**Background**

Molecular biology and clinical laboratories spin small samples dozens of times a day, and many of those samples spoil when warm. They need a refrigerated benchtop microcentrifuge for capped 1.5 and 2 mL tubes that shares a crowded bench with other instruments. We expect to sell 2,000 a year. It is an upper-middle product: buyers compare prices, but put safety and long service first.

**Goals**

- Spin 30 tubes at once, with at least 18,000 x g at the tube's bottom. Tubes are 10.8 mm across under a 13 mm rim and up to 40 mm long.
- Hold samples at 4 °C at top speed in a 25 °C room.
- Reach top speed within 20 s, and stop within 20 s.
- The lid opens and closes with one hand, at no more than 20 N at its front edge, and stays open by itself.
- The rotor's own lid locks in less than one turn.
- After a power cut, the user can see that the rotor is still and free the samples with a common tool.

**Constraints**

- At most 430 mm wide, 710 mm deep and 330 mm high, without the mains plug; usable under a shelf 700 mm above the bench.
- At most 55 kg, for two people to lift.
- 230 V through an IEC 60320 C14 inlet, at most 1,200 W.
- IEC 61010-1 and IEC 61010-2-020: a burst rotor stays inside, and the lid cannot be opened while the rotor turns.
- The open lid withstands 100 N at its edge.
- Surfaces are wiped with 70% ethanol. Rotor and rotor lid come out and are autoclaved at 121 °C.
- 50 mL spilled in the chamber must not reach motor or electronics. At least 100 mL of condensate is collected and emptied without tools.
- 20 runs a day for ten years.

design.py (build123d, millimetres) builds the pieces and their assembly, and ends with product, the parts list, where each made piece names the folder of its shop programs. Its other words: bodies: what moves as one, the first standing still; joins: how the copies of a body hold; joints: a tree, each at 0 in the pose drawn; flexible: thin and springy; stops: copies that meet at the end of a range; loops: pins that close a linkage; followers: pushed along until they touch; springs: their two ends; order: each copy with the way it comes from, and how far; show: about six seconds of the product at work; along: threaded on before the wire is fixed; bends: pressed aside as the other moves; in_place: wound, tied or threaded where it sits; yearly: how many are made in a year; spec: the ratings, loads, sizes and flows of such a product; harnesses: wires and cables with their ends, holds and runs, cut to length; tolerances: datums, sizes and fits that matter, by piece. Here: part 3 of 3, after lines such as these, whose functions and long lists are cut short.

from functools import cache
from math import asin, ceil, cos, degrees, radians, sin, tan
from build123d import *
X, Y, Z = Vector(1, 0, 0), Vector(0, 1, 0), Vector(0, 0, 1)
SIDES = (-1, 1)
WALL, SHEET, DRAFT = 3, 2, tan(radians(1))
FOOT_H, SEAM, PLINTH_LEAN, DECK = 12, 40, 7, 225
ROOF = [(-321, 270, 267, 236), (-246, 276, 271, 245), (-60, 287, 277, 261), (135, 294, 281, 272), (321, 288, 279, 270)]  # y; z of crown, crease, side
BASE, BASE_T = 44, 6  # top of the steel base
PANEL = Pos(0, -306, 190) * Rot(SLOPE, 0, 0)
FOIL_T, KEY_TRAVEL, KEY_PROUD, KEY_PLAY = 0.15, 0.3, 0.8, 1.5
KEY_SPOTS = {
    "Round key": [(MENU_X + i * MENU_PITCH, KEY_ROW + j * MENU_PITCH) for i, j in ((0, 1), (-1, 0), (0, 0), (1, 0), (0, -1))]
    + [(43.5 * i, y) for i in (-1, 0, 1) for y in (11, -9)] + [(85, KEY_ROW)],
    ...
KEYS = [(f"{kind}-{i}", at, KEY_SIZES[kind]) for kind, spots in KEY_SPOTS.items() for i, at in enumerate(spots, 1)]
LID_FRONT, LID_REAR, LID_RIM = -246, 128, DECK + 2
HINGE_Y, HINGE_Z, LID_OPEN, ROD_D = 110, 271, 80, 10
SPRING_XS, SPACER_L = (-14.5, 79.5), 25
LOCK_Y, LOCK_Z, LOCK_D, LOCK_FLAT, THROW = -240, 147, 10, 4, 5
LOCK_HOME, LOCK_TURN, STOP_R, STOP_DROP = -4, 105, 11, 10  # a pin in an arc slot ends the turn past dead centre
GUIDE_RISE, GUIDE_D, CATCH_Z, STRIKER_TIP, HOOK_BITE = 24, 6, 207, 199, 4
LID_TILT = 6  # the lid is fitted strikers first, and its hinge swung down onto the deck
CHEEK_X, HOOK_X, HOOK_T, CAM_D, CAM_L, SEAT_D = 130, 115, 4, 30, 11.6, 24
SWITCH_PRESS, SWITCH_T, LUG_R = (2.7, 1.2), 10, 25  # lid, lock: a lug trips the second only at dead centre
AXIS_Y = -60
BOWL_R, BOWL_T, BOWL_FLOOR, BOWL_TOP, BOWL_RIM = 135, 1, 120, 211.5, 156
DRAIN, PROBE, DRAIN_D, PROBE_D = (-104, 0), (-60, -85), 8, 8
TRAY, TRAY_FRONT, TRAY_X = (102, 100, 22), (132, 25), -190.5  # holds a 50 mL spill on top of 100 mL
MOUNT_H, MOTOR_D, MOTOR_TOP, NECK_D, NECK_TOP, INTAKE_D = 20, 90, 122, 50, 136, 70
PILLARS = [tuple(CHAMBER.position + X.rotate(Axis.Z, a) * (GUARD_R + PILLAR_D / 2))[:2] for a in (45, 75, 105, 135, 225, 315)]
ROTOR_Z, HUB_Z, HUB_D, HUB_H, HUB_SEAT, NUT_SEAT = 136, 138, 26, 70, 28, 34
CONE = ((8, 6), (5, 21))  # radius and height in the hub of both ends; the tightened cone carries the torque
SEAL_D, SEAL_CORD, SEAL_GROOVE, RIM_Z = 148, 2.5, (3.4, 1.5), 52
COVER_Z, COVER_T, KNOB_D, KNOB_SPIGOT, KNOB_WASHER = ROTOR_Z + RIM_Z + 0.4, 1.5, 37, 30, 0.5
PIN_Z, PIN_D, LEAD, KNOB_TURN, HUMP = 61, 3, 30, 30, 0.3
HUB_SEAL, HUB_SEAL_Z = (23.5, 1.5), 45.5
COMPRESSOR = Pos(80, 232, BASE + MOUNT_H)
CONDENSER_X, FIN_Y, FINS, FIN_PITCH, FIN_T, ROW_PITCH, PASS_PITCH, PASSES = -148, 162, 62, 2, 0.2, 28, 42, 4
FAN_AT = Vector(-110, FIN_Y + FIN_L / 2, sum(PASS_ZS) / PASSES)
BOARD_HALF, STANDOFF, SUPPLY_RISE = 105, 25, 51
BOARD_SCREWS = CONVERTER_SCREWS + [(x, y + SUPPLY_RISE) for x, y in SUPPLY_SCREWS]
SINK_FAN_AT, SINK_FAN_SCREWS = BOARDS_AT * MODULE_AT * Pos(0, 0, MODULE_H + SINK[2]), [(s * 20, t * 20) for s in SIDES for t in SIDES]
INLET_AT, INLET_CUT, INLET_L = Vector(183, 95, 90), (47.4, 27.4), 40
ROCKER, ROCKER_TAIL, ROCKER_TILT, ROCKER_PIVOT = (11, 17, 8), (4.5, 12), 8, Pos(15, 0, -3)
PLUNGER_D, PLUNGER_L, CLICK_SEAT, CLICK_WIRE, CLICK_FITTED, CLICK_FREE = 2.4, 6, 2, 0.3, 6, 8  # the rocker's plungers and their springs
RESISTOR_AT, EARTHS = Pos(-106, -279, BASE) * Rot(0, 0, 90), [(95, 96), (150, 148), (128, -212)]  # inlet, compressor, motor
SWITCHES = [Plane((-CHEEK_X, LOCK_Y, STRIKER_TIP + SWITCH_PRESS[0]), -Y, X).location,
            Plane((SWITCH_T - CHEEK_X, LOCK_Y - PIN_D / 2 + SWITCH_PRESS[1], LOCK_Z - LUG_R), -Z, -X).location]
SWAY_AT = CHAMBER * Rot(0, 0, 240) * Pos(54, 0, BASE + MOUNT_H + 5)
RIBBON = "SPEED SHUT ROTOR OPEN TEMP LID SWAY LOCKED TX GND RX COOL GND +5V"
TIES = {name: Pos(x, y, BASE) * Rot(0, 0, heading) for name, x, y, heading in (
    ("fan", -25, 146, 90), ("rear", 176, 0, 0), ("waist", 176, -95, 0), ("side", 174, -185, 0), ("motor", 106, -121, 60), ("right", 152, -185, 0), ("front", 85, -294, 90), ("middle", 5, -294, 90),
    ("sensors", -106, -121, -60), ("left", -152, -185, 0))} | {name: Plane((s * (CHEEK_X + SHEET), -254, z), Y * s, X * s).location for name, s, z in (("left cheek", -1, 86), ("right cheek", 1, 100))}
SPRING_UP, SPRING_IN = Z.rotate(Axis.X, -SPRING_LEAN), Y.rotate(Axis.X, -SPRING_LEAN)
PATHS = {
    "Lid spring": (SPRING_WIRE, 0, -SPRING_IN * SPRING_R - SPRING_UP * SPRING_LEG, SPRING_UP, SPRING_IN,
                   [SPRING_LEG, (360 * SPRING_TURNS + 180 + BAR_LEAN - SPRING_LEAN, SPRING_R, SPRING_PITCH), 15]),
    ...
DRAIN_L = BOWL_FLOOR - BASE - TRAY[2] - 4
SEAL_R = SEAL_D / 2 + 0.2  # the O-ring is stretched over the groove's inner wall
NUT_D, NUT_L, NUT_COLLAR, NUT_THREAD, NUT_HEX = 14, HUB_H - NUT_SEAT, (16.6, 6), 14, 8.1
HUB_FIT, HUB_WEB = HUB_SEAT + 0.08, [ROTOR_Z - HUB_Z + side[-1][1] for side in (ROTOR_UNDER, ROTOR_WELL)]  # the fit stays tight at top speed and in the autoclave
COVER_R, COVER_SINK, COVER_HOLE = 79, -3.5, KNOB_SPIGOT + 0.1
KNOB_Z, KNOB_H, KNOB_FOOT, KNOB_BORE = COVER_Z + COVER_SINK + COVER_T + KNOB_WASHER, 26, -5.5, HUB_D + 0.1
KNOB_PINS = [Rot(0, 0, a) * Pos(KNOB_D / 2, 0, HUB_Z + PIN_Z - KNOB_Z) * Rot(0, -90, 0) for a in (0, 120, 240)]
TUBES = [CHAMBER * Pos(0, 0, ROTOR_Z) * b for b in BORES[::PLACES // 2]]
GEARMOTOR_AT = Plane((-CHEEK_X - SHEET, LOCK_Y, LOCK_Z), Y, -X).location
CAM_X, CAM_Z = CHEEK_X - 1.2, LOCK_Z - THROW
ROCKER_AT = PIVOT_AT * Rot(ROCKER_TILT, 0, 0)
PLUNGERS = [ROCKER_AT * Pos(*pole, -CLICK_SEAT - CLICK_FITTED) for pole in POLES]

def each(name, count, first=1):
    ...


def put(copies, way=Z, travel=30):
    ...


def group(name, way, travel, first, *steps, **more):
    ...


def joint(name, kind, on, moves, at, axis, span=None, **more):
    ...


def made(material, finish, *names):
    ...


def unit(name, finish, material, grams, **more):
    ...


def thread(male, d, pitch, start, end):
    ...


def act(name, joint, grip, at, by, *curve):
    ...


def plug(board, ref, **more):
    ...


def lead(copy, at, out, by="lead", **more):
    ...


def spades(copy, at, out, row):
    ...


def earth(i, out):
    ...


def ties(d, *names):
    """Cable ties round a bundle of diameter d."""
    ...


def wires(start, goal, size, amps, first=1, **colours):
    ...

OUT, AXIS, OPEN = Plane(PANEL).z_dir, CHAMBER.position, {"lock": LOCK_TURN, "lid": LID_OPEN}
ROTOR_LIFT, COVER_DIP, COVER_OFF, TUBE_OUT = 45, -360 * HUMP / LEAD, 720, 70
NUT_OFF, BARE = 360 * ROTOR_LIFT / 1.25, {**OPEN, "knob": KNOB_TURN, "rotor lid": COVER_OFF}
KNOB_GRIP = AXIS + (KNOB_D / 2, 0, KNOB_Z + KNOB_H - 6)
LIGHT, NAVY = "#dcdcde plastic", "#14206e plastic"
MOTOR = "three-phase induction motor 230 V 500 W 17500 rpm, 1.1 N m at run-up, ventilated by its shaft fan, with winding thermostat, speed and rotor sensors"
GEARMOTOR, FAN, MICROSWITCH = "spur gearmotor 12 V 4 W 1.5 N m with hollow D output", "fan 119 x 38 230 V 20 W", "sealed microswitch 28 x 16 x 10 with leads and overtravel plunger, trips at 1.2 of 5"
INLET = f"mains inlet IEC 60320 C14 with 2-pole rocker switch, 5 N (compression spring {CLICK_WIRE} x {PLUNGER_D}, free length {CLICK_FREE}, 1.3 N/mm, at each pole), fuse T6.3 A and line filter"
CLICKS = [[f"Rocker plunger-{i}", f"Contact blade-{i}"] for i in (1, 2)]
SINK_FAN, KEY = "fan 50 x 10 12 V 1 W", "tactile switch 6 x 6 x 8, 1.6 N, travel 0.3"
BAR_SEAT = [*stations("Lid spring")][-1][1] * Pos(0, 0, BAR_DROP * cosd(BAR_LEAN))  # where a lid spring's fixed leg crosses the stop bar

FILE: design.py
SPRING_SEATS = [seat + (0, HINGE_Y, HINGE_Z) for seat in (PATHS["Lid spring"][2], BAR_SEAT.position)]

LIVE, NEUTRAL, EARTH = "0.75 mm2 brown", "0.75 mm2 blue", "0.75 mm2 green-yellow"
HARNESSES = [
    {"name": "Mains", "after": "Board screw-1",
     "ends": {"inlet": spades("Mains inlet-1", INLET_AT - X * INLET_L, -X, Y), "compressor": spades("Compressor-1", COMPRESSOR.position + (10, -80, 25), -Z, X),
              "fan": lead("Fan-1", FAN_AT + (32, -59.5, -45), -Y), "earth1": earth(1, X), "earth2": earth(2, -X),
              "converter": plug("Converter", "J1", keyed="white"), "supply": plug("Supply", "J1", keyed="white"), "relay": plug("Supply", "J2", keyed="red housing and socket")},
     "holds": {**ties(4, "fan"), **ties(7.5, "rear", "waist", "side", "right cheek"),
               "a": {"at": [100, 136, 56], "along": [1, -1, 0]}, "b": {"at": [128, 76, 60], "along": [1, -2, 0]}, "c": {"at": [128, -286, 130], "along": [-1, -1, 0]}},
     "runs": [["fan", 90, [-72, 150, 62], "fan tie", 130, "a"], ["compressor", 31, "a"], ["earth2", 44, "a"], ["a", 70, "b"], ["inlet", 42, "b"], ["earth1", 40, "b"],
              {"via": ["b", 100, "rear tie", 96, "waist tie", 91, "side tie", 115, [158, -245, 64], "right cheek tie"], "cover": "ties"},
              {"via": ["right cheek tie", 54, [142, -272, 122], "c"], "cover": "sleeve"},  # round the cheek's cut edge
              ["c", 65, [104, -290, 95], "converter"], ["c", 65, [92, -290, 150], "supply"], ["c", 62, [106, -292, 156], "relay"]],
     "wires": [["L", "inlet.L", "converter.1", LIVE, 3], ["N", "inlet.N", "converter.2", NEUTRAL, 3], ["L", "inlet.L", "supply.1", LIVE, 2], ["N", "inlet.N", "supply.2", NEUTRAL, 2],
               ["L_COOL", "relay.1", "compressor.L", LIVE, 2], ["N", "relay.2", "compressor.N", NEUTRAL, 2],
               ["L_COOL", "compressor.L", "fan.1", "0.5 mm2 brown", 0.1], ["N", "compressor.N", "fan.2", "0.5 mm2 blue", 0.1],
               ["PE", "inlet.PE", "earth1.1", EARTH], ["PE", "compressor.PE", "earth2.1", EARTH], ["PE", "fan.3", "earth2.1", EARTH]]},
    {"name": "Motor", "after": "Imbalance sensor-1",
     "ends": {"motor": lead("Motor-1", AXIS + X.rotate(Axis.Z, -50) * MOTOR_D / 2 + Z * 56, X.rotate(Axis.Z, -50)), "earth": earth(3, -Y), "converter": plug("Converter", "J2", after="Resistor screw-1")},
     "holds": {**ties(6, "motor", "right", "front", "middle"), "a": {"at": [134, -258, 51], "along": [-1, -2, 0]}},
     "runs": [["motor", 90, "motor tie"], {"via": ["motor tie", 95, [144, -143, 54], "right tie"], "cover": "sleeve"}, ["earth", 38, "a"],
              ["right tie", 78, "a", 68, "front tie", 82, "middle tie", 70, [-35, -298, 62], "converter"]],
     "wires": [*wires("motor", "converter", "0.75 mm2", 2.5, U="black", V="brown", W="grey"), ["PE", "motor.4", "earth.1", EARTH]]},
    {"name": "Brake", "after": "Resistor screw-1",
     "ends": {"resistor": lead("Brake resistor-1", RESISTOR_AT.position + (-43, 0, 14), -X), "converter": plug("Converter", "J3", keyed="by its leads' length")},
     "runs": [["resistor", 110, [-162, -282, 68], [-140, -286, 80], [-100, -292, 80], "converter"]], "wires": wires("resistor", "converter", "0.5 mm2", 0.5, BRAKE="white PTFE", BUS="red PTFE")},
    {"name": "Link", "after": "Board screw-1", "ends": {"supply": plug("Supply", "J5"), "converter": plug("Converter", "J4")},
     "runs": [{"via": ["supply", 110, [55, -286, 135], "converter"], "cover": "sleeve"}],
     "wires": wires("supply", "converter", "AWG26", 0.1, **{"+5V": "red"}, TX="yellow", RX="white", GND="black", RUN="violet")},
    {"name": "Sink fan", "after": "Board screw-1", "ends": {"fan": lead("Sink fan-1", (SINK_FAN_AT * Pos(12, 25, 5)).position, Z), "supply": plug("Supply", "J7")},
     "runs": [["fan", 55, "supply"]], "wires": wires("fan", "supply", "AWG26", 0.1, **{"+12V": "red"}, GND="black")},
    {"name": "Lock", "after": "Board screw-1",
     "ends": {**{n: lead(f"Microswitch-{i + 1}", (SWITCHES[i] * Pos(23, 12, 5)).position, Plane(SWITCHES[i]).x_dir) for i, n in enumerate(("lid", "locked"))},
              "motor": lead("Gearmotor-1", GEARMOTOR_AT.position + (-34, -15, 0), -Y), "supply": plug("Supply", "J3")},
     "holds": {"a": {"at": [-122, -284, 160], "along": X}},
     "runs": [["lid", 38, "a"], ["locked", 100, [-122, -272, 94], "a"], ["motor", 65, "a"], ["a", 38, "supply"]],
     "wires": [*wires("lid", "supply", "AWG24", 0.1, **{"+5V": "red"}, LID="grey"), *wires("locked", "supply", "AWG24", 0.1, 3, LID="grey", LOCKED="violet"),
               *wires("motor", "supply", "AWG24", 0.4, 5, LOCK_A="orange", LOCK_B="black")]},
    {"name": "Sensors", "after": "Imbalance sensor-1",
     "ends": {"motor": lead("Motor-1", AXIS + X.rotate(Axis.Z, 205) * MOTOR_D / 2 + Z * 58, X.rotate(Axis.Z, 205)), "probe": lead("Temperature probe-1", AXIS + (*PROBE, BOWL_FLOOR - 22), -Z),
              "sway": lead("Imbalance sensor-1", (SWAY_AT * Pos(0, -8, 3)).position, -Plane(SWAY_AT).y_dir), "supply": plug("Supply", "J4", after="Board screw-1")},
     "holds": {**ties(5.2, "sensors", "left", "left cheek"), "a": {"at": [-72, -112, 54], "along": [-3, -1, 0]}},
     "runs": [["motor", 50, "a"], ["probe", 65, "a"], ["sway", 52, "a"],
              {"via": ["a", 37, "sensors tie", 95, [-144, -143, 54], "left tie", 110, [-145, -245, 62], "left cheek tie", 145, [-128, -296, 118], [-85, -290, 140], "supply"], "cover": "sleeve"}],
     "wires": [*wires("motor", "supply", "AWG26", 0.1, **{"+5V": "red"}, GND="black", SPEED="yellow", ROTOR="white", LOCKED="violet", RUN="blue"),
               *wires("probe", "supply", "AWG26", 0.1, 7, TEMP="orange", GND="black"), *wires("sway", "supply", "AWG26", 0.1, 9, **{"+5V": "red"}, SWAY="grey", GND="black")]},
    {"name": "Panel", "after": "Board screw-1", "ends": {"supply": plug("Supply", "J6", exit=-Z), "control": plug("Control", "J1", exit=-Plane(PANEL).y_dir)},
     "runs": [["supply", 130, [0, -285, 125], "control"]],
     "cables": [{"kind": "ribbon 14-way", "from": "supply", "to": "control", "cores": [[net, str(i), str(i), "grey", 0.2] for i, net in enumerate(RIBBON.split(), 1)]}]},
]

product = {
    "name": "Refrigerated benchtop microcentrifuge, 30 x 1.5/2 mL",
    "yearly": 2000,
    "pieces": {
        **made("PC-ABS V0", LIGHT, "Housing", "Front panel", "Lid skin", "Lid liner"),
        **made("PC-ABS V0", "#454547 plastic", "Plinth", "Board shield"),
        **made("PP", "#262628 plastic", "Condensate tray"),
        "Keypad foil": {"folder": "keypad_foil", "material": "PET", "finish": "#d9d7db plastic", "flexible": True},
        **made("TPU", NAVY, "Round key", "Start key"),
        **made("TPU", "white plastic", "Program key"),
        **made("TPU", "translucent white plastic", "Lit key"),
        "Function key": {"folder": "round_key", "material": "TPU", "finish": "white plastic"},
        **made("PC", "clear", "Sight glass", "Display pane"),
        **made("rubber EPDM", "black rubber", "Rim gasket", "Motor boot"),
        **made("foam", "#e6d58a plastic", "Foam jacket"),  # rigid polyurethane
        **made("foam", "black rubber", "Lid foam", "Motor foam", "Duct seal", "Duct pad"),
        **made("galvanised steel DX51D", "zinc steel", "Bulkhead", "Fan shroud", "Inlet bracket"),
        **made("mild steel S235", "zinc steel", "Base plate", "Guard", "Guard ring", "Pillar", "Hinge bracket", "Lid plate"),
        **made("structural steel S355", "zinc steel", "Hinge arm", "Stop bar"),
        **made("steel C45", "zinc steel", "Hook", "Lock shaft"),
        **made("stainless steel 303", "stainless steel", "Hinge rod", "Guide rod", "Hub", "Rotor nut"),
        **made("stainless steel 304", "stainless steel", "Bowl", "Drain"),
        **made("spring steel", "blackened steel", "Lid spring"),
        **made("brass C360", "brass", "Eccentric", "Reducer"),
        **made("copper", "copper", "Evaporator", "Hairpin", "Return bend", "Discharge line", "Liquid line"),
        "Capillary": {"folder": "capillary", "material": "copper", "finish": "copper", "flexible": True},  # 2 mm soft tube, dressed by hand
        **made("aluminium 1050-H14", "aluminium", "Condenser fins"),
        **made("aluminium 6063-T6", "aluminium", "Heat sink"),
        **made("aluminium 7075-T6", "black anodised aluminium", "Rotor"),
        **made("aluminium 5052-H32", "black anodised aluminium", "Rotor lid"),
        **made("aluminium 6061-T6", "black anodised aluminium", "Knob"),
        **made("FR4", "green", "Converter board", "Supply board", "Control board"),
        "Motor": unit(MOTOR, "aluminium", "aluminium", 3300),
        "Motor shaft": unit(MOTOR, "steel", "steel", 170, threads=[thread(True, 8, 1.25, CONE[1][1] + 3, NUT_SEAT + 10)]),
        "Compressor": unit("hermetic compressor for R134a, 230 V 400 W with starter and overload cut-out", "black paint", "steel", 9500),
        "Filter dryer": unit("filter dryer 19 x 80", "copper", "copper", 45),
        "Fan": unit(FAN, "black paint", "aluminium", 380),
        "Fan impeller": unit(FAN, "black plastic", "PBT-GF30", 150),
        "Sink fan": unit(SINK_FAN, "black plastic", "PBT-GF30", 12),
        "Sink fan impeller": unit(SINK_FAN, "black plastic", "PBT-GF30", 6),
        "Key switch": unit(KEY, "black plastic", "PA6", 0.25),
        "Key stem": unit(KEY, "black plastic", "PA6", 0.05),
        "Lagging": unit("closed-cell rubber foam pipe insulation 10 x 6, slit and glued", "black rubber", "foam", 9),
        "Gearmotor": unit(GEARMOTOR, "zinc steel", "steel", 130),
        "Gearmotor hub": unit(GEARMOTOR, "steel", "steel", 15),
        "Microswitch": unit(MICROSWITCH, "black plastic", "PBT-GF30", 6),
        "Microswitch button": unit(MICROSWITCH, "red plastic", "acetal (POM)", 0.2),
        "Mains inlet": unit(INLET, "black plastic", "PA6", 35),
        "Mains rocker": unit(INLET, "black plastic", "PA6", 2),
        "Rocker plunger": unit(INLET, "white plastic", "PA6", 0.03),
        "Contact blade": unit(INLET, "brass", "brass C260", 0.1),
        "Rocker spring": unit(INLET, "steel", "spring steel", 0.03),
        "Brake resistor": unit("aluminium-housed brake resistor 220 ohm 100 W with built-in 130 C thermal fuse for 450 V dc, 110 x 40 x 20", "aluminium", "aluminium", 160),
        "Power module": unit("three-phase IGBT power module 600 V 10 A, SDIP-25L", "black plastic", "epoxy", 13),
        "Display": unit("backlit graphic LCD module 240 x 64, SPI, 5 V 0.3 W", "#b4c8d2 plastic", "glass", 55),
        "Temperature probe": unit("NTC 10k temperature probe 8 x 22 with leads", "stainless steel", "stainless steel 304", 6),
        "Imbalance sensor": unit("MEMS acceleration sensor 16 x 12 x 6 with leads, 5 V, 18 g, amplified output 100 mV/g about 2.5 V", "black plastic", "epoxy", 4),
        "Boot clamp": unit("stepless band clamp 53 x 4", "stainless steel", "stainless steel 304", 3),
        "Collar clamp": unit("stepless band clamp 185 x 4", "stainless steel", "stainless steel 304", 11),
        "Earth lock washer": unit("serrated lock washer DIN 6798 A4.3", "zinc steel", "spring steel", 0.1),
        "Mount lock washer": unit("serrated lock washer DIN 6798 A6.4", "zinc steel", "spring steel", 0.3),
        "Rubber mount": unit("rubber vibration mount 25 x 20, M6 male and female", "black rubber", "rubber NR", 28, threads=[thread(True, 6, 1, 0, -10), thread(False, 6, 1, MOUNT_H, MOUNT_H - 8)]),
        "Foot": unit("screw-on rubber foot 30 x 12 with steel washer", "black rubber", "rubber", 10),
        "Bush": unit("flanged plain bush 10 x 12 x 3", "black plastic", "acetal (POM)", 0.3),
        "Spring spacer": unit("plastic spacer sleeve 10.3 x 16 x 25", "white plastic", "PA6", 3),
        "Tie mount": unit("self-adhesive cable tie mount 13 x 13", "white plastic", "PA6", 0.7),
        "Sample tube": unit("microtube 1.5 mL, filled and capped", "clear", "PP", 2.8, prop=True),
        "Hook circlip": unit("circlip DIN 471 24 x 1.2", "blackened steel", "spring steel", 2, flexible=True),
        "Knob circlip": unit("circlip DIN 471 30 x 1.5, stainless", "stainless steel", "stainless spring steel 301", 3, flexible=True),
        "Rotor seal": unit(f"O-ring {SEAL_D} x {SEAL_CORD}, silicone 40 Shore A", "grey rubber", "silicone", 2.7),
        "Knob washer": unit("PTFE sealing washer 30 x 36 x 0.5", "white plastic", "PTFE", 0.3),
        "Nut ring": unit("bore snap ring SB 17, stainless", "stainless steel", "stainless spring steel 301", 0.6, flexible=True),
        "Code magnet": unit("samarium-cobalt disc magnet 4 x 2, nickel-plated", "steel", "steel", 0.2),
        "Switch lug": unit("grooved pin ISO 8741 3 x 12", "steel", "steel", 0.6),
        "Hub circlip": unit("circlip DIN 471 28 x 1.5, stainless", "stainless steel", "stainless spring steel 301", 3, flexible=True),
        "Hub seal": {"bought": "ORING {}x{}".format(*HUB_SEAL), "material": "rubber EPDM"},
        "Knob pin": unit("grooved pin ISO 8745 3 x 8, stainless", "stainless steel", "stainless steel 303", 0.4),
        "Stop pin": unit("grooved pin ISO 8741 3 x 10", "steel", "steel", 0.5),
        **{name: {"bought": size} for name, size in {  # machine screws without a lock washer or lock nut go in with thread-locker
            "Foot screw": "ISO4762 M6x35", "Deck screw": "ISO7380 M4x10", "Deck washer": "ISO7089 M4", "Pillar screw": "ISO4762 M6x16", "Mount screw": "ISO4762 M6x12",
            "Ring screw": "ISO10642 M6x16", "Hinge bolt": "ISO4017 M6x16", "Sink fan screw": "ISO7045 M3x35", "Lid magnet": "MAGNET 10x5",
            "Base screw": "ISO7045 M4x8", "Earth screw": "ISO7045 M4x8", "Resistor screw": "ISO4762 M4x8", "Fan screw": "ISO7045 M4x45", "Fan nut": "CLINCH M4", "Set screw": "ISO4026 M4x6",
            "Switch screw": "ISO7045 M3x18", "Gearmotor screw": "ISO7045 M3x12", "Switch nut": "ISO10511 M3", "Gearmotor nut": "ISO10511 M3", "Board screw": "ISO7045 M3x6", "Sink screw": "ISO7045 M3x16",
            "Control board screw": "TAPPING 3x8", "Panel screw": "TAPPING 3.5x9.5", "Lid screw": "TAPPING 4.2x16",
            "Hinge clip": "DIN6799 8", "Guide clip": "DIN6799 5", "Standoff": f"STANDOFF M3x{STANDOFF}"}.items()},
    },
    "bodies": {
        "frame": ["Base plate-1"],
        "lid": ["Lid skin-1", "Lid plate-1", *each("Hinge arm", 2), "Lid liner-1", "Lid foam-1", "Sight glass-1", "Lid magnet-1", *each("Lid screw", 4)],
        "lock shaft": ["Lock shaft-1", "Gearmotor hub-1", "Stop pin-1", "Switch lug-1", *each("Eccentric", 2), *each("Set screw", 2), *each("Hook circlip", 2)],
        "rotor": ["Rotor-1", "Hub-1", "Hub circlip-1", "Hub seal-1", "Rotor seal-1", "Nut ring-1", *each("Code magnet", 2)],
        "rotor lid": ["Rotor lid-1"],
        "knob": ["Knob-1", "Knob washer-1", "Knob circlip-1", *each("Knob pin", 3)],
        **{c: [c] for c in ["Motor shaft-1", "Rotor nut-1", "Fan impeller-1", "Sink fan impeller-1", "Condensate tray-1", "Mains rocker-1", *each("Hook", 2), *each("Microswitch button", 2),
                            *each("Rocker plunger", 2), *each("Sample tube", len(TUBES)), *each("Key stem", len(KEYS))]},
    },
    "joins": [
        ["Keypad foil-1", "Front panel-1", "glue"], ["Display pane-1", "Keypad foil-1", "glue"], ["Display-1", "Control board-1", "solder"], ["Power module-1", "Converter board-1", "solder"],
        ["Hub-1", "Rotor-1", "press"],  # shrunk in: the rotor at 120 C, the hub from dry ice
        ["Hub circlip-1", "Hub-1", "clamp"], ["Stop pin-1", "Eccentric-2", "press"], ["Mains inlet-1", "Inlet bracket-1", "snap"],
        ["Knob circlip-1", "Knob-1", "clamp"], ["Nut ring-1", "Hub-1", "clamp"], ["Switch lug-1", "Eccentric-1", "press"], ["Lid magnet-1", "Lid skin-1", "glue"],
        ["Duct seal-1", "Fan shroud-1", "glue"], ["Duct pad-1", "Base plate-1", "glue"], ["Motor foam-1", "Motor-1", "glue"], ["Lagging-1", "Foam jacket-1", "glue"],
        *[[c, "Hub-1", "glue"] for c in each("Code magnet", 2)],  # hot-cured epoxy; the pockets' walls take the spin
        *[join for i, k in enumerate(KEYS, 1) for join in ([f"Key switch-{i}", "Control board-1", "solder"], [k[0], "Keypad foil-1", "glue"])],
        ["Rotor seal-1", "Rotor-1", "press"], ["Motor boot-1", "Motor-1", "press"],  # by hand: the ring is tucked in, the boot stretched on
        ["Boot clamp-1", "Motor boot-1", "crimp"], ["Collar clamp-1", "Motor boot-1", "crimp"], ["Imbalance sensor-1", "Motor-1", "glue"], ["Sight glass-1", "Lid liner-1", "glue"],
        ["Bowl-1", "Foam jacket-1", "glue"], ["Temperature probe-1", "Bowl-1", "glue"], ["Lid foam-1", "Lid liner-1", "glue"],
        *[[c, "Knob-1", "press"] for c in each("Knob pin", 3)],
        ["Stop bar-1", "Hinge bracket-1", "weld"],  # TIG, inside the ears
        *[[c, "Bulkhead-1", "press"] for c in each("Standoff", len(BOARD_SCREWS)) + each("Bush", 2)],
        *[[c, "Guard-1", "weld"] for c in each("Pillar", len(PILLARS))],  # MIG stitches
        *[[c, "Lid plate-1", "weld"] for c in each("Hinge arm", 2)],  # MIG stitches, in a jig, and a fillet up the front of each end of the springs' flange
        *[[c, "Fan shroud-1", "press"] for c in each("Fan nut", 4)],
        *[[f"Tie mount-{i}", "Bulkhead-1" if "cheek" in name else "Base plate-1", "glue"] for i, name in enumerate(TIES, 1)],
        *[[c, "Condenser fins-1", "press"] for c in each("Hairpin", PASSES)],  # slid in, then expanded into the fins' collars
        *[[f"Return bend-{i}", f"Hairpin-{i + j}", "solder"] for i in range(1, PASSES) for j in (0, 1)],  # torch-brazed
        *[[a, b, "solder"] for a, b in (  # torch-brazed
            ("Discharge line-1", "Compressor-1"), ("Discharge line-1", f"Hairpin-{PASSES}"), ("Liquid line-1", "Hairpin-1"), ("Liquid line-1", "Filter dryer-1"),
            ("Capillary-1", "Filter dryer-1"), ("Capillary-1", "Reducer-1"), ("Reducer-1", "Evaporator-1"), ("Evaporator-1", "Compressor-1"))],
        ["Evaporator-1", "Bowl-1", "solder"], ["Drain-1", "Bowl-1", "solder"],  # tin-silver
    ],
    "joints": [
        joint("lock", "hinge", "frame", "lock shaft", [0, LOCK_Y, LOCK_Z], X, [LOCK_HOME, LOCK_TURN], holds_by=["Gearmotor-1", "Gearmotor hub-1"]),  # no brake: the gears' drag and the dead centre hold it
        *[joint(f"hook {i}", "hinge", "lock shaft", f"Hook-{i}", [s * HOOK_X, LOCK_Y, CAM_Z], X) for i, s in enumerate(SIDES, 1)],
        joint("lid", "hinge", "frame", "lid", [0, HINGE_Y, HINGE_Z], -X, [0, LID_OPEN], after={"lock": LOCK_TURN}),
        joint("spin", "hinge", "frame", "Motor shaft-1", AXIS + Z * MOTOR_TOP, Z),
        joint("rotor nut", "screw", "Motor shaft-1", "Rotor nut-1", AXIS + Z * (HUB_Z + NUT_SEAT), Z, [0, NUT_OFF], pitch=1.25, comes_out=True, after=BARE),
        joint("rotor", "slide", "Motor shaft-1", "rotor", AXIS + Z * HUB_Z, Z, [0, ROTOR_LIFT], comes_out=True, after={**BARE, "rotor nut": NUT_OFF}),
        # The seal and the dished lid give by HUMP as the pins ride out of their pockets
        joint("knob", "hinge", "rotor lid", "knob", AXIS + Z * KNOB_Z, Z, [0, KNOB_TURN], after={**OPEN, "rotor lid": COVER_DIP}, holds_by=["Knob pin-1", "Hub-1"]),
        joint("rotor lid", "screw", "rotor", "rotor lid", AXIS + Z * KNOB_Z, Z, [COVER_DIP, COVER_OFF], pitch=LEAD, comes_out=True, after={**OPEN, "knob": KNOB_TURN}, holds_by="hand"),
        *[joint(f"tube {i}", "slide", "rotor", f"Sample tube-{i}", t.position, Plane(t).z_dir, [0, TUBE_OUT], comes_out=True, after=BARE) for i, t in enumerate(TUBES, 1)],
        joint("fan", "hinge", "frame", "Fan impeller-1", FAN_AT + X * 20, X),
        joint("sink fan", "hinge", "frame", "Sink fan impeller-1", SINK_FAN_AT.position - Y * 5, Y),
        joint("tray", "slide", "frame", "Condensate tray-1", [TRAY_X, AXIS_Y, BASE], -X, [0, TRAY[0]], comes_out=True),
        joint("mains", "hinge", "frame", "Mains rocker-1", ROCKER_AT.position, -Y, [0, 2 * ROCKER_TILT], holds_by=CLICKS[0]),
        *[joint(f"plunger {i}", "slide", "Mains rocker-1", f"Rocker plunger-{i}", place.position, Plane(place).z_dir, [0, 1]) for i, place in enumerate(PLUNGERS, 1)],
        *[joint(f"switch {i}", "slide", "frame", f"Microswitch button-{i}", (place * Pos(0, press, 5)).position, -Plane(place).y_dir, [press - 4, press])
          for i, (place, press) in enumerate(zip(SWITCHES, SWITCH_PRESS), 1)],
        *[joint(c, "slide", "frame", f"Key stem-{i}", (PANEL * Pos(spot)).position, -OUT, [0, KEY_TRAVEL]) for i, (c, spot, _) in enumerate(KEYS, 1)],
    ],
    "loops": [{"between": [f"Hook-{i}", "frame"], "type": "slot", "at": [s * HOOK_X, LOCK_Y, LOCK_Z + GUIDE_RISE], "axis": X, "along": Z} for i, s in enumerate(SIDES, 1)],
    "stops": [{"joint": "lid", "at": LID_OPEN, "between": ["Hinge arm-1", "Stop bar-1"]},
              *[{"joint": "lock", "at": end, "between": ["Stop pin-1", "Bulkhead-1"]} for end in (LOCK_HOME, LOCK_TURN)],
              *[{"joint": "mains", "at": end, "between": ["Mains rocker-1", "Mains inlet-1"]} for end in (0, 2 * ROCKER_TILT)]],
    "followers": [{"joint": "switch 1", "between": ["Microswitch button-1", "Lid plate-1"], "toward": 1}, {"joint": "switch 2", "between": ["Microswitch button-2", "Switch lug-1"], "toward": 1},
                  {"joint": "rotor", "between": ["Nut ring-1", "Rotor nut-1"], "toward": -1}, *[{"joint": f"plunger {i}", "between": pair, "toward": -1} for i, pair in enumerate(CLICKS, 1)]],
    "springs": [{"copy": f"Lid spring-{i}", "from": ["lid", SPRING_SEATS[0] + X * x], "to": ["frame", SPRING_SEATS[1] + X * x]} for i, x in enumerate(SPRING_XS, 1)]
    + [{"copy": f"Rocker spring-{i}", "from": [f"Rocker plunger-{i}", place.position], "to": ["Mains rocker-1", (place * Pos(0, 0, CLICK_FITTED)).position]} for i, place in enumerate(PLUNGERS, 1)],
    "bends": [["Rim gasket-1", "Lid liner-1"], ["Hub seal-1", "Knob-1"], ["Rotor seal-1", "Rotor lid-1"], ["Rim gasket-1", "Guard ring-1"]],
    "order": [
        {"put": ["Base plate-1"]}, put("Plinth-1", -Z), put(each("Foot", 4), -Z), put(each("Foot screw", 4), -Z, 50),
        put(each("Rubber mount", 7)), put(each("Tie mount", 10)), put(each("Earth lock washer", 3)), put(each("Earth screw", 3)), put("Duct pad-1"),
        *group("condenser", -X, 30, "Fan shroud-1", put(each("Fan nut", 4), -X), put("Condenser fins-1", -X, 70), put(each("Hairpin", PASSES), Y, 150), put(each("Return bend", PASSES - 1), -Y),
               put("Duct seal-1", -X)),
        put(each("Base screw", 7, 6), Z, 10), put(["Fan-1", "Fan impeller-1"], X), put(each("Fan screw", 4), X, 45),
        put(["Motor-1", "Motor shaft-1"]), put("Compressor-1"), put(each("Mount lock washer", 7), Z, 15), put(each("Mount screw", 7), Z, 15), put("Imbalance sensor-1"), put("Discharge line-1", -Y),
        *group("guard", Z, 150, "Guard-1", put(each("Pillar", len(PILLARS)), Z, 180)), put(each("Pillar screw", len(PILLARS)), -Z, 50), put("Foam jacket-1", Z, 180),
        *group("bowl", Z, 170, "Evaporator-1", put("Reducer-1", -Y, 8), put("Capillary-1", -Y, 14), put("Bowl-1", Z, 100), put("Drain-1", -Z)),
        put("Filter dryer-1") | {"path": [Y * -8, X * -12, Z * 180]}, put("Liquid line-1", -Y, 8), {"put": ["Lagging-1"], "in_place": "opened"},
        put("Temperature probe-1"), put("Motor foam-1", Z, 110), put("Motor boot-1", Z, 110), put(["Boot clamp-1", "Collar clamp-1"], Z, 110),
        *group("inlet", Z, 30, "Inlet bracket-1", put(["Mains inlet-1", "Mains rocker-1", *each("Rocker spring", 2), *CLICKS[0], *CLICKS[1]], X)), put(each("Base screw", 9, 8), Z, 10),

        *group("bulkhead", Z, 200, "Bulkhead-1", put(each("Standoff", len(BOARD_SCREWS)), Y), put("Bush-1", X, 10), put("Bush-2", -X, 10), put("Tie mount-11", -X), put("Tie mount-12", X),
               *[put([f"Microswitch-{i}", f"Microswitch button-{i}"], X, 14) for i in (1, 2)], put(each("Switch screw", 4), X, 20), put(each("Switch nut", 4), -X, 10)),
        put(each("Base screw", 5), Z, 170), put("Rim gasket-1"), put("Guard ring-1"), put(each("Ring screw", len(PILLARS))),
        *group("left hook", -Y, 50, "Eccentric-1", put("Hook-1", X), put("Hook circlip-1", X), put("Switch lug-1", -Z), path=[X * 9.5, Y * -50]),
        *group("right hook", -Y, 50, "Eccentric-2", put("Hook-2", -X), put("Hook circlip-2", -X)),
        put("Lock shaft-1", X, 340), put(each("Set screw", 2), Z, 10), put("Stop pin-1", X, 12), put("Guide rod-1", X, 330), put(each("Guide clip", 2), Z, 10),
        put(["Gearmotor-1", "Gearmotor hub-1"], -X), put(each("Gearmotor screw", 2), -X), put(each("Gearmotor nut", 2), X, 7),
        put("Board shield-1", -Y),
        *group("converter", -Y, 40, "Converter board-1", put("Power module-1", -Y), put("Heat sink-1", -Y), put(each("Sink screw", 2), Y),
               put(["Sink fan-1", "Sink fan impeller-1"], -Y), put(each("Sink fan screw", 4), -Y, 40)),
        put("Supply board-1", -Y), put(each("Board screw", len(BOARD_SCREWS)), -Y), put("Brake resistor-1", -Y, 50), put(each("Resistor screw", 2), Z, 10),
        *group("front", OUT, 60, "Front panel-1", *group("keypad", OUT, 30, "Keypad foil-1", put([k[0] for k in KEYS], OUT), put("Display pane-1", -OUT)),
               *group("control", -OUT, 20, "Control board-1", put(each("Key switch", len(KEYS)) + each("Key stem", len(KEYS)), OUT), put("Display-1", OUT)),
               put(each("Control board screw", 8), -OUT, 12)),
        put(each("Panel screw", 4), -OUT, 60), put("Housing-1", Z, 260), put(each("Deck washer", 4)), put(each("Deck screw", 4)),
        *group("rotor", Z, 110, "Rotor-1", put("Hub-1", -Z, 70), put("Hub circlip-1", Z, 50), put(each("Code magnet", 2), -Z), put("Hub seal-1"), put("Rotor seal-1"),
               put("Rotor nut-1", Z, 40), put("Nut ring-1", Z, 40)),
        *[put(f"Sample tube-{i}", Plane(t).z_dir, 42) for i, t in enumerate(TUBES, 1)],
        *group("rotor lid", Z, 30, "Knob-1", *[put(f"Knob pin-{i}", -Plane(k).z_dir, 10) for i, k in enumerate(KNOB_PINS, 1)], put("Knob washer-1", -Z), put("Rotor lid-1", -Z), put("Knob circlip-1", -Z),
               turn={"at": AXIS, "axis": Z, "angle": KNOB_TURN}, lead=LEAD, at=AXIS),
        *group("lid", Z.rotate(Axis.X, LID_TILT), 200, "Lid plate-1", put(each("Hinge arm", 2)), *group("hinge", Y, 50, "Hinge bracket-1", put("Stop bar-1", X, 200)),
               put(each("Lid spring", 2), SPRING_UP, 40), put("Spring spacer-1"), put("Hinge rod-1", X, 200), put(each("Hinge clip", 2)),
               *group("liner", -Z, 60, "Lid liner-1", put("Lid foam-1")), put("Sight glass-1"), *group("skin", Z, 70, "Lid skin-1", put("Lid magnet-1", Y)), put(each("Lid screw", 4), -Z),
               turn={"at": [0, LOCK_Y + SHEET, DECK + 25], "axis": X, "angle": LID_TILT}),
        put(each("Hinge bolt", 4), Z, 16),  # with the lid open
        put("Condensate tray-1", -X, 110),
    ],
    "harnesses": HARNESSES,
    "tolerances": {
        "Rotor": {"features": [{"at": [HUB_SEAT / 2, 0, HUB_Z - ROTOR_Z + sum(HUB_WEB) / 2], "size": "H6", "ra": 0.8}]},
        "Hub": {"features": [{"at": [HUB_FIT / 2, 0, sum(HUB_WEB) / 2], "size": "h5", "ra": 0.4}]},
        "Rotor lid": {"datums": [[SEAL_R, 0, 0]], "features": [{"at": [KNOB_D / 2, 0, COVER_SINK + COVER_T], "place": 0.25}]},
    },
    "spec": {
        "size": [380, 640, 296], "grams": 47000, "volts": 230, "watts": 1050, "rpm": 14000, "rcf": 20817, "range_c": [-11, 40],
        "mates": [["Rotor-1", "tube 1.5 hole"]], "wetted": ["Rotor-1", "Rotor lid-1", "Rotor seal-1", "Hub-1", "Hub seal-1", "Knob-1", "Bowl-1", "Rim gasket-1", "Motor boot-1"],
        "meets": ["water", "ethanol", "autoclave"],  # only the rotor and its lid are autoclaved; the chamber is wiped
        "loads": [{"joint": "lid", "newtons": 100}, {"in": "Evaporator-1", "bar": 29}, {"in": "Discharge line-1", "bar": 29}],
        "flows": [{"of": "water", "bar": 0, "in": AXIS + (*DRAIN, BOWL_FLOOR - 1), "out": AXIS + (*DRAIN, BOWL_FLOOR - DRAIN_L + 1), "bore": 5}],
        "acts": [
            act("mains switch", "mains", "Mains rocker-1", ROCKER_AT.position + (4.8, 0, 6), [*each("Rocker spring", 2), *CLICKS], (0, 5), (6.5, 4.6), (9.5, -1.7), (2 * ROCKER_TILT, -2.4)),
            act("key press", "Lit key-2", "Key stem-16", (PANEL * Pos(KEY_SPOTS["Lit key"][1])).position, ["the bought switch's snap dome", "the foil's bending"],
                (0, 0.3), (0.15, 2.3), (0.25, 2), (KEY_TRAVEL, 3.5)),
            act("raise the lid", "lid", "Lid skin-1", [0, LID_FRONT, LID_RIM + 20], each("Lid spring", 2), (17, 0), (40, 1.2), (60, 0.3), (LID_OPEN, -2)),  # it rises the first part by itself
            act("set the rotor on its cone", "rotor", "Hub-1", AXIS + Z * (HUB_Z + HUB_H - 5), [["Hub-1", "Motor shaft-1"]], (ROTOR_LIFT, -14), (1, -14), (0, 0)),
            act("rotor fix", "rotor nut", "Rotor nut-1", AXIS + Z * (HUB_Z + NUT_SEAT + NUT_L), [["Rotor nut-1", "Hub-1"]], (2880, 20), (40, 30), (0, 5000)) | {"hold": "Rotor-1"},
            act("wind the rotor lid down", "rotor lid", "Knob-1", KNOB_GRIP, [["Rotor seal-1", "Rotor lid-1"], ["Hub seal-1", "Knob-1"]], (130, -5), (25, -5), (12, 300), (5, 300), (0, 1700)) | {"hold": "Rotor-1"},
            act("rotor lid", "knob", "Knob-1", KNOB_GRIP, [["Knob pin-1", "Hub-1"], ["Hub seal-1", "Knob-1"], "the rim seal's push"],
                (KNOB_TURN, 1000), (6, 1700), (4, 450), (1, 400), (0, 1800)) | {"hold": "Rotor-1"},
            act("close the lid", "lid", "Lid skin-1", [0, LID_FRONT + 30, ROOF[1][1] + 2], [*each("Lid spring", 2), ["Rim gasket-1", "Lid liner-1"]], (LID_OPEN, 3), (40, 1), (1, 6), (0.25, 16)),  # the lock draws it home
            act("tube from hole", "tube 1", "Sample tube-1", (TUBES[0] * Pos(0, 0, 1)).position, [["Sample tube-1", "Rotor-1"]], (0, 0.05), (TUBE_OUT, 0.03)),
            act("empty the tray", "tray", "Condensate tray-1", [TRAY_X - 3, AXIS_Y, BASE + 7], [["Condensate tray-1", "Base plate-1"]], (0, 0.5), (TRAY[0], 0.3)),
        ],
    },
    "show": [{"light": True, "seconds": 0.3}, {"move": {"Lit key-2": KEY_TRAVEL}, "seconds": 0.2}, {"move": {"Lit key-2": 0, "lock": LOCK_TURN}, "seconds": 0.5},
             {"move": {"lid": LID_OPEN}, "seconds": 1}, {"move": {"rotor lid": COVER_DIP}, "seconds": 0.1}, {"move": {"knob": KNOB_TURN}, "seconds": 0.1},
             {"move": {"rotor lid": COVER_OFF}, "seconds": 0.6}, {"move": {"spin": 180}, "seconds": 0.8},
             {"move": {"rotor lid": COVER_DIP}, "seconds": 0.5}, {"move": {"knob": 0}, "seconds": 0.1}, {"move": {"rotor lid": 0, "lid": 0}, "seconds": 0.9},
             {"move": {"lock": 0}, "seconds": 0.3}, {"move": {"Start key-1": KEY_TRAVEL}, "seconds": 0.2},
             {"move": {"Start key-1": 0, "spin": 1080, "fan": 720, "sink fan": 720}, "seconds": 1, "steady": True}],
}
